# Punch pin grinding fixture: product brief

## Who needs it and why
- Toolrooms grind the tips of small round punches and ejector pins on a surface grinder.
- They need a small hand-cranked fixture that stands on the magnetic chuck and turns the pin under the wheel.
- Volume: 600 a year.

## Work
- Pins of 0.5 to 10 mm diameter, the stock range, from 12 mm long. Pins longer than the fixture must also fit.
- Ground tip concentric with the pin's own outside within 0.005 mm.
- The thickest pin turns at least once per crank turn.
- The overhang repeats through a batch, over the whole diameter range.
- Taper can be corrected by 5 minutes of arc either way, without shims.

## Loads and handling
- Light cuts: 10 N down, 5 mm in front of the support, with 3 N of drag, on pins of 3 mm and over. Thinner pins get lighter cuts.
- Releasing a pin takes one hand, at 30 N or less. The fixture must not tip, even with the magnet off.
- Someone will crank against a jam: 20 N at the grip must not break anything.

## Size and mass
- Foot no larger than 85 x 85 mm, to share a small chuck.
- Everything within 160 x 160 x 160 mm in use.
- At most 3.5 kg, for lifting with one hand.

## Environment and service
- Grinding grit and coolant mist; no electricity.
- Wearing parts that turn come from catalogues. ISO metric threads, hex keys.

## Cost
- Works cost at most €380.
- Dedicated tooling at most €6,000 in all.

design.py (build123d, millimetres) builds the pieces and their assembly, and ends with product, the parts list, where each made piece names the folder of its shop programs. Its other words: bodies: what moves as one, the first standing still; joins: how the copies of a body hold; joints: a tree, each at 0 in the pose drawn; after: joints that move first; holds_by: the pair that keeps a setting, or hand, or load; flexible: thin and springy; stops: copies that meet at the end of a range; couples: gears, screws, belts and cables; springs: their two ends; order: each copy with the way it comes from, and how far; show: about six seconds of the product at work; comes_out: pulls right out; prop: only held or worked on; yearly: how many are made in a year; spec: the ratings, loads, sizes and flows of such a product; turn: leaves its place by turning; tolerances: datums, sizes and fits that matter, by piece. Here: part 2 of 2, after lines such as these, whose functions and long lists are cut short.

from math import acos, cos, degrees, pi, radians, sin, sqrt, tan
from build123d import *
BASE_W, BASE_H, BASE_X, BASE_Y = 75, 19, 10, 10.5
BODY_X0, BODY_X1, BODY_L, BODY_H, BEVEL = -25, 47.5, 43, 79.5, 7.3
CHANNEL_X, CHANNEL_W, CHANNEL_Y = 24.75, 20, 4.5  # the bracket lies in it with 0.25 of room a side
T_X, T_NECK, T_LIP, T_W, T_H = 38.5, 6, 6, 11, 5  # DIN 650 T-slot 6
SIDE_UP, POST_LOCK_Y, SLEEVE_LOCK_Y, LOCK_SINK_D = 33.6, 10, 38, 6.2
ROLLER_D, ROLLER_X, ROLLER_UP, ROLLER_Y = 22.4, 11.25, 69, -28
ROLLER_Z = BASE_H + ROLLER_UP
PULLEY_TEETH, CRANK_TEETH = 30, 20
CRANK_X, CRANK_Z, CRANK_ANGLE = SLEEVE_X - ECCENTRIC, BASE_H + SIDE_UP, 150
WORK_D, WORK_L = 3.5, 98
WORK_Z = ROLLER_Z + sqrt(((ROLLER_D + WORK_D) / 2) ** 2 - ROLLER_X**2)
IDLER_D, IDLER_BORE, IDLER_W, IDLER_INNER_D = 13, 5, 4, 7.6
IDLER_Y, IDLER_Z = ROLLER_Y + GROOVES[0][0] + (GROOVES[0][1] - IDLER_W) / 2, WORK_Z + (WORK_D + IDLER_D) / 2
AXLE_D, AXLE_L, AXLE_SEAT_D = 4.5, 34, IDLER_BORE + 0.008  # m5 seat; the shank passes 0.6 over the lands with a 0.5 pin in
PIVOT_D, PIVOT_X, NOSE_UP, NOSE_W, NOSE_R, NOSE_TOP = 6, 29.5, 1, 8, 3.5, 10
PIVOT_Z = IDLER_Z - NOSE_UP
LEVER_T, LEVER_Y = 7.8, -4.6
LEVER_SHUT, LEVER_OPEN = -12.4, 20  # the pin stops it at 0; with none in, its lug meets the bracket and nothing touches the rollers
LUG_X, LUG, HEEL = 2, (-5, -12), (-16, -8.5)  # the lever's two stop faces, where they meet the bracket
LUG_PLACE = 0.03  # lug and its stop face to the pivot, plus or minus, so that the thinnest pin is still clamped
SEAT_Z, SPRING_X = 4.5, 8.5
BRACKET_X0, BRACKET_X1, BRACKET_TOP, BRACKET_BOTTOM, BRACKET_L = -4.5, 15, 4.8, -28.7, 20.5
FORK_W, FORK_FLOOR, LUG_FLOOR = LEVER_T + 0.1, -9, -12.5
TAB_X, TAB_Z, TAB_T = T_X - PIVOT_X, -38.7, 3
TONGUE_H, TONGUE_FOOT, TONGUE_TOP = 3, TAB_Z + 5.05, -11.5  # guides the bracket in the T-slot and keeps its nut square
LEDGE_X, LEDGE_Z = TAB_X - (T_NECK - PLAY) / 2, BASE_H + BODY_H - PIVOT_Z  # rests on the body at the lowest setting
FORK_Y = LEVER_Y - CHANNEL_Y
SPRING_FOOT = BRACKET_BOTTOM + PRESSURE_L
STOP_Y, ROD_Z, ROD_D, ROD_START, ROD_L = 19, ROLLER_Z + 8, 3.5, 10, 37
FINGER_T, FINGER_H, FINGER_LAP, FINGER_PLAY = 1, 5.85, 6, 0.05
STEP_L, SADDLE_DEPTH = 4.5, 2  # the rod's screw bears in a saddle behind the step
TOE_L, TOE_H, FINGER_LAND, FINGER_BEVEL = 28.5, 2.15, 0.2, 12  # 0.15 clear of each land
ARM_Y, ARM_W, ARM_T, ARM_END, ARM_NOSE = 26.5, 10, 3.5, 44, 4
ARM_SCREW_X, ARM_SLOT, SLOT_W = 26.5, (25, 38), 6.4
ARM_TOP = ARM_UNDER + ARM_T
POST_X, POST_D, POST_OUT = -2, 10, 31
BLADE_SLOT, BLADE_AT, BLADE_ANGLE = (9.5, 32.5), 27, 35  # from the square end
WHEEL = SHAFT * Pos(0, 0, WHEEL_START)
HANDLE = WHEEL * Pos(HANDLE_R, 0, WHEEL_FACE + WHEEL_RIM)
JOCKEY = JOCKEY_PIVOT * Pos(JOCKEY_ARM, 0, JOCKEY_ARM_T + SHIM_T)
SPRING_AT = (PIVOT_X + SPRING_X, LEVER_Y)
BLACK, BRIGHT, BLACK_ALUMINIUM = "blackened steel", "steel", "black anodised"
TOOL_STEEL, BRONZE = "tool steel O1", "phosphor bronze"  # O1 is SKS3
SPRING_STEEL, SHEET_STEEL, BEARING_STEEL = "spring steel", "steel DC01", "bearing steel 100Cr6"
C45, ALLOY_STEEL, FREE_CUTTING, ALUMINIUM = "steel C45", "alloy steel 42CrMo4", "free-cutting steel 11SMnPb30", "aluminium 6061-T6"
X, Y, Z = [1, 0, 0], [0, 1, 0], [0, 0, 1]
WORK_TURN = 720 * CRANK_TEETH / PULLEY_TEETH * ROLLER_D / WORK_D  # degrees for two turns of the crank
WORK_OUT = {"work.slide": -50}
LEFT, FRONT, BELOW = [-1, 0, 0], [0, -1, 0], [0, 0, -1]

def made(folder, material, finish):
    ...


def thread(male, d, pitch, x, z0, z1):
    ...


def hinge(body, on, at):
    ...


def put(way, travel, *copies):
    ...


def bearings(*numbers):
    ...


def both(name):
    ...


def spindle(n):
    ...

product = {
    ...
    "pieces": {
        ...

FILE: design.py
        "Spindle pulley": made("spindle_pulley", ALUMINIUM, BLACK_ALUMINIUM),
        "Crank pinion": made("crank_pinion", ALUMINIUM, BLACK_ALUMINIUM),
        "Belt flange": made("belt_flange", SHEET_STEEL, BLACK),
        "Belt cover": made("belt_cover", SHEET_STEEL, BLACK),
        "Jockey arm": made("jockey_arm", C45, BLACK),
        "Eccentric sleeve": made("sleeve", FREE_CUTTING, BLACK),
        "Crank shaft": made("crank_shaft", C45, BLACK),
        "Handwheel": made("handwheel", ALUMINIUM, "aluminium"),
        "Handle": made("handle", ALUMINIUM, "aluminium"),
        "Handle axle": made("handle_axle", FREE_CUTTING, BLACK),
        "Bracket": made("bracket", C45, BLACK),
        "Lever": made("lever", C45, BLACK),
        "Pivot pin": made("pivot_pin", BRONZE, BRONZE),
        "Lever spring": made("spring", SPRING_STEEL, BLACK),
        "Bearing axle": made("bearing_axle", ALLOY_STEEL, BRIGHT),
        "Stop arm": made("stop_arm", C45, BLACK),
        "Stop rod": made("stop_rod", ALLOY_STEEL, BLACK),
        "Stop finger": made("stop_finger", SPRING_STEEL, BLACK),
        "Post": made("post", FREE_CUTTING, BLACK),
        "Blade": made("blade", C45, BLACK),
        "Bearing outer ring": {"bought": "BEARING 688-2RS P5", "material": BEARING_STEEL, "finish": BRIGHT},
        "Bearing inner ring": {"bought": "BEARING 688-2RS P5", "material": BEARING_STEEL, "finish": BRIGHT},
        "Pressure bearing outer ring": {"bought": "BEARING 695-ZZ"},
        "Pressure bearing inner ring": {"bought": "BEARING 695-ZZ"},
        "Jockey outer ring": {"bought": "BEARING 625-ZZ"},
        "Jockey inner ring": {"bought": "BEARING 625-ZZ"},
        "Short belt": {"bought": "timing belt MXL, 60 teeth, 4.8 wide", "material": "rubber", "finish": "black rubber"},
        "Long belt": {"bought": "timing belt MXL, 67 teeth, 4.8 wide", "material": "rubber", "finish": "black rubber"},
        "Wave spring": {"bought": "wave spring for 16 mm bearings, 0.25 thick, free height 2.3, 65 N/mm", "material": SPRING_STEEL,
                        "finish": BRIGHT, "flexible": True},
        "Spindle nut": {"bought": "ISO7040 M5", "finish": BLACK},
        "Snap ring": {"bought": "flat snap ring SB 16, for bores", "material": SPRING_STEEL, "finish": BLACK, "flexible": True},
        "Dowel": {"bought": "ISO2338 4x10"},
        "Spindle washer": {"bought": "ISO7089 M5", "finish": BLACK},
        "Jockey washer": {"bought": "ISO7089 M5", "finish": BLACK},
        "Jockey shim": {"bought": "shim ring DIN 988 5 x 10 x 0.5", "material": SHEET_STEEL, "finish": BRIGHT},
        "Crank clip": {"bought": "DIN6799 6"},
        "T-nut": {"bought": "T-slot nut DIN 508 M5 x 6", "material": C45, "finish": BLACK} | thread(False, 5, 0.8, 0, -4, 4),
        "Body screw": {"bought": "ISO4762 M5x16", "finish": BLACK},
        "Push screw": {"bought": "ISO4762 M5x20", "finish": BLACK},
        "Pull screw": {"bought": "ISO4762 M4x18", "finish": BLACK},
        "Axle screw": {"bought": "ISO4762 M4x10", "finish": BLACK},
        "Rod screw": {"bought": "ISO4762 M4x12", "finish": BLACK},
        "Jockey screw": {"bought": "ISO4762 M5x10", "finish": BLACK},
        "Handle screw": {"bought": "ISO4762 M5x25", "finish": BLACK},
        "Clamp screw": {"bought": "ISO4762 M6x12", "finish": BLACK},
        "Bracket screw": {"bought": "ISO7380 M5x12", "finish": "zinc steel"},
        "Cover screw": {"bought": "ISO7380 M5x12", "finish": "zinc steel"},
        "Pressure screw": {"bought": "ISO4026 M10x8", "finish": BLACK},
        "Pulley screw": {"bought": "ISO4026 M3x4", "finish": BLACK},
        "Handwheel screw": {"bought": "ISO4026 M4x6", "finish": BLACK},
        "Sleeve screw": {"bought": "ISO4026 M5x6", "finish": "zinc steel"},
        "Post screw": {"bought": "ISO4026 M5x16", "finish": BLACK},
        "Work pin": {"bought": "punch pin blank 3.5 x 98", "material": TOOL_STEEL, "finish": BRIGHT, "prop": True},
    },
    "bodies": {
        "frame": ["Base-1", "Body-1"],
        "crank": ["Crank shaft-1", "Crank clip-1", "Bearing inner ring-5", "Bearing inner ring-6", *both("Crank pinion"),
                  *both("Belt flange"), "Handwheel-1", "Handwheel screw-1", "Handle axle-1", "Handle screw-1"],
        "handle": ["Handle-1"],
        "left roller": spindle(1),
        "right roller": spindle(2),
        "jockey": ["Jockey outer ring-1"],
        "bracket": ["Bracket-1", "T-nut-1", "Bracket screw-1", "Pivot pin-1", "Lever spring-1"],
        "pressure": ["Pressure screw-1"],
        "lever": ["Lever-1", "Axle screw-1"],
        "axle": ["Bearing axle-1", "Pressure bearing inner ring-1"],
        "idler": ["Pressure bearing outer ring-1"],
        "work": ["Work pin-1"],
        "arm": ["Stop arm-1"],
        "lock": ["Rod screw-1"],
        "stop": ["Stop rod-1", "Stop finger-1"],
        "post": ["Post-1", "Clamp screw-2"],
        "blade": ["Blade-1"],
    },
    # The set screws of pulleys and handwheel go in with thread locker, which is not listed
    "joins": [["Dowel-1", "Base-1", "press"], ["Dowel-2", "Base-1", "press"], ["Pivot pin-1", "Bracket-1", "press"],
              ["Bearing axle-1", "Pressure bearing inner ring-1", "press"], ["Stop finger-1", "Stop rod-1", "solder"]],
    "joints": [
        hinge("crank", "frame", [CRANK_X, BODY_L, CRANK_Z]),
        hinge("handle", "crank", list(HANDLE.position)),
        hinge("left roller", "frame", [-ROLLER_X, 0, ROLLER_Z]),
        hinge("right roller", "frame", [ROLLER_X, 0, ROLLER_Z]),
        hinge("jockey", "frame", list(JOCKEY.position)),
        {"name": "work", "type": "turn-slide", "on": "frame", "moves": "work", "at": [0, IDLER_Y, WORK_Z], "axis": Y,
         "range": {"slide": [-50, 0], "turn": [-WORK_TURN, WORK_TURN]}, "comes_out": True},
        {"name": "height", "type": "slide", "on": "frame", "moves": "bracket", "at": [T_X, CHANNEL_Y, PIVOT_Z + TAB_Z], "axis": Z,
         "range": [0, 42], "after": WORK_OUT, "comes_out": True, "holds_by": ["Bracket-1", "Body-1"]},
        # From 9 to 27 N on the work; just beyond, the thread runs out
        {"name": "pressure", "type": "screw", "on": "bracket", "moves": "pressure", "at": [*SPRING_AT, PIVOT_Z + BRACKET_BOTTOM],
         "axis": Z, "pitch": 1.5, "range": [-1080, 360]},
        hinge("lever", "bracket", [PIVOT_X, LEVER_Y, PIVOT_Z]) | {"range": [LEVER_SHUT, LEVER_OPEN], "after": WORK_OUT},
        {"name": "axle", "type": "slide", "on": "lever", "moves": "axle", "at": [0, LEVER_Y, IDLER_Z], "axis": Y,
         "range": [-19, LEVER_Y - LEVER_T / 2 - IDLER_Y - IDLER_W], "comes_out": True,
         "holds_by": ["Axle screw-1", "Bearing axle-1"]},
        hinge("idler", "axle", [0, IDLER_Y, IDLER_Z]),
        # The arm's slide centres the finger between the lands; for long pins the arm is unscrewed and taken off
        {"name": "arm", "type": "slide", "on": "frame", "moves": "arm", "at": [ARM_SCREW_X, ARM_Y, BASE_H + BODY_H], "axis": X,
         "range": [-0.25, 0.25], "holds_by": ["Stop arm-1", "Body-1"]},
        # The screw bears on the rod, the saddle, the step or the toe, whichever lies under it
        {"name": "lock", "type": "screw", "on": "arm", "moves": "lock", "at": [0, ARM_Y, ROD_Z], "axis": Z, "pitch": 0.7,
         "range": [(z + SADDLE_DEPTH) / 0.7 * 360 for z in (TOE_H - FINGER_H, ARM_TOP)], "after": {"stop": 20}, "comes_out": True},
        {"name": "stop", "type": "slide", "on": "arm", "moves": "stop", "at": [0, ARM_Y, ROD_Z], "axis": Y,
         # Forward, the step meets the work at -44; drawn back, the finger leaves the arm at 41 and the belt cover at 70
         "range": [-44, 80], "after": {"work.slide": -44, "lock": 2160}, "comes_out": True, "holds_by": ["Rod screw-1", "Stop finger-1"]},
        {"name": "post", "type": "slide", "on": "frame", "moves": "post", "at": [POST_X, POST_LOCK_Y, CRANK_Z], "axis": FRONT,
         "range": [-0.5, 5.6], "holds_by": ["Post screw-1", "Post-1"]},
        {"name": "blade", "type": "turn-slide", "on": "post", "moves": "blade", "at": [POST_X, -POST_OUT, CRANK_Z],
         "axis": [cos(radians(BLADE_ANGLE)), 0, sin(radians(BLADE_ANGLE))], "about": Y,
         "range": {"slide": [BLADE_AT - BLADE_SLOT[1], BLADE_AT - BLADE_SLOT[0]], "turn": [-43, 303]}, "holds_by": ["Blade-1", "Post-1"]},
    ],
    "stops": [{"joint": "lever", "at": LEVER_SHUT, "between": ["Lever-1", "Bracket-1"]},
              {"joint": "lever", "at": LEVER_OPEN, "between": ["Lever-1", "Bracket-1"]},
              {"joint": "height", "at": 0, "between": ["Bracket-1", "Body-1"]}],
    "couples": [
        {"follows": "left roller", "drive": "crank", "between": ["Spindle pulley-1", "Crank pinion-2"], "belt": "Short belt-1"},
        {"follows": "right roller", "drive": "crank", "between": ["Spindle pulley-2", "Crank pinion-1"], "belt": "Long belt-1"},
        {"follows": "jockey", "drive": "crank", "between": ["Jockey outer ring-1", "Crank pinion-1"], "belt": "Long belt-1", "crossed": True},
    ],
    "springs": [{"copy": "Lever spring-1", "from": ["pressure", [*SPRING_AT, PIVOT_Z + SPRING_FOOT]],
                 "to": ["lever", [*SPRING_AT, PIVOT_Z + SEAT_Z]]}],
    "order": [
        put(Z, 1, "Body-1"),
        put(FRONT, 10, *both("Snap ring")),
        put(Y, 10, "Snap ring-3", "Snap ring-4"),
        put(FRONT, 10, *bearings(1, 3)),
        {"group": "foot", "steps": [put(Z, 1, "Base-1"), put(Z, 10, *both("Dowel"))]},
        put(BELOW, 20, "@foot"),
        put(BELOW, 30, *[f"Body screw-{n}" for n in (1, 2, 3, 4)]),
        put(Z, 22, "Pull screw-1", *both("Push screw")),
        put(FRONT, 10, *both("Collar")),
        put(FRONT, 75, "Roller-1"),
        put(FRONT, 75, "Roller-2"),
        put(Y, 65, *both("Spindle spacer")),
        put(Y, 35, *both("Wave spring")),
        put(Y, 30, *bearings(2, 4)),
        put(Y, 25, *both("Rear collar")),
        put(Y, 22, *both("Spindle pulley")),
        put(Z, 10, *both("Pulley screw")),
        put(Y, 12, *both("Spindle washer")),
        put(Y, 10, *both("Spindle nut")),
        {"group": "crank unit", "steps": [
            put(Y, 1, "Eccentric sleeve-1"),
            put(FRONT, 8, *bearings(5)),
            put(Y, 8, *bearings(6)),
            put(Y, 32, "Crank shaft-1"),
            put(LEFT, 12, "Crank clip-1")]},
        put(Y, 45, "@crank unit"),
        put(Y, 32, "Crank pinion-1"),
        put(Y, 32, "Long belt-1"),
        put(Y, 28, "Belt flange-1"),
        put(Y, 28, "Crank pinion-2"),
        put(Y, 28, "Short belt-1"),
        put(Y, 22, "Belt flange-2"),
        put(LEFT, 8, "Sleeve screw-1"),
        {"group": "tensioner", "steps": [
            put(Y, 1, "Jockey arm-1"),
            put(Y, 5, "Jockey shim-1"),
            put(Y, 5, "Jockey inner ring-1", "Jockey outer ring-1"),
            put(Y, 5, "Jockey washer-1"),
            put(Y, 12, "Jockey screw-1")]},
        {"put": ["@tensioner"], "path": [[5, 0, 0], [0, 30, 0]]},
        put(Y, 5, "Jockey washer-2"),
        put(Y, 12, "Jockey screw-2"),
        put(Y, 50, "Belt cover-1"),
        put(LEFT, 15, "Cover screw-1"),
        put(X, 15, "Cover screw-2"),
        put(Y, 22, "Handwheel-1"),
        put(list(-WHEEL.x_axis.direction), 10, "Handwheel screw-1"),
        {"group": "grip", "steps": [put(Y, 1, "Handle axle-1"), put(Y, 20, "Handle-1")]},
        put(Y, 5, "@grip"),
        put(Y, 35, "Handle screw-1"),
        {"group": "clamp", "steps": [
            put(Z, 1, "Bracket-1"),
            put(Z, 25, "Lever-1"),
            put(FRONT, 22, "Pivot pin-1"),
            put(BELOW, 40, "Lever spring-1"),
            put(BELOW, 20, "Pressure screw-1"),
            put(Y, 10, "T-nut-1"),
            put(FRONT, 20, "Bracket screw-1")]},
        put(Z, 50, "@clamp"),
        {"group": "pressure roller", "steps": [
            put(Y, 1, "Bearing axle-1"), put(FRONT, 8, "Pressure bearing inner ring-1", "Pressure bearing outer ring-1")]},
        put(FRONT, 40, "@pressure roller"),
        put(Z, 12, "Axle screw-1"),
        put(Z, 15, "Stop arm-1"),
        put(Z, 15, "Clamp screw-1"),
        {"group": "rear stop", "steps": [put(Z, 1, "Stop rod-1"), put(BELOW, 5, "Stop finger-1")]},
        put(Y, 80, "@rear stop"),
        put(Z, 12, "Rod screw-1"),
        put(FRONT, 30, "Post-1"),
        put(LEFT, 22, "Post screw-1"),
        put(FRONT, 10, "Blade-1"),
        put(FRONT, 15, "Clamp screw-2"),
        put(FRONT, 60, "Work pin-1"),
    ],
    "show": [{"move": {"lever": LEVER_OPEN}, "seconds": 1}, {"move": {"lever": 0}, "seconds": 1},
             {"move": {"crank": 720, "work.turn": -WORK_TURN, "idler": WORK_TURN * WORK_D / IDLER_D}, "seconds": 4, "steady": True}],
    "tolerances": {
        "Lever": {"datums": [[0, NOSE_TOP / 2, -LEVER_T / 2], [PIVOT_D / 2, 0, 0], [AXLE_D / 2 - PIVOT_X, NOSE_UP, 0]],
                  "features": [{"at": list(Vector(LUG_X, sum(LUG) / 2).rotate(Axis.Z, LEVER_SHUT)), "place": LUG_PLACE}]},
        "Bracket": {"datums": [[0, 0, LUG_FLOOR], [PIVOT_D / 2, -TAB_T, 0], [LEDGE_X, TONGUE_H / 2, TONGUE_TOP - 1]],
                    "features": [{"at": [LUG_X, FORK_Y, LUG_FLOOR], "place": LUG_PLACE}]},
    },
    "spec": {
        "size": [136, None, 119], "grams": 3200,
        "mates": [["Base-1", "magnetic chuck"], ["Roller-1", "punch pin 0.5 to 10"]],
        # 110 N mm at the roller is 10 N at its lands and 11 N in its belt; 0.5 N m proves the shaft and flats, at ten times the slip
        "work": [{"drive": "crank", "by": "hand", "out": "left roller", "travel": 360 * CRANK_TEETH / PULLEY_TEETH, "newtons": 110}],
        "loads": [{"on": "Work pin-1", "newtons": 10, "way": BELOW, "at": [0, ROLLER_Y - 5, WORK_Z]},
                  {"joint": "lever", "newtons": 40}, {"joint": "crank", "newton_metres": 0.5}],
    },
}
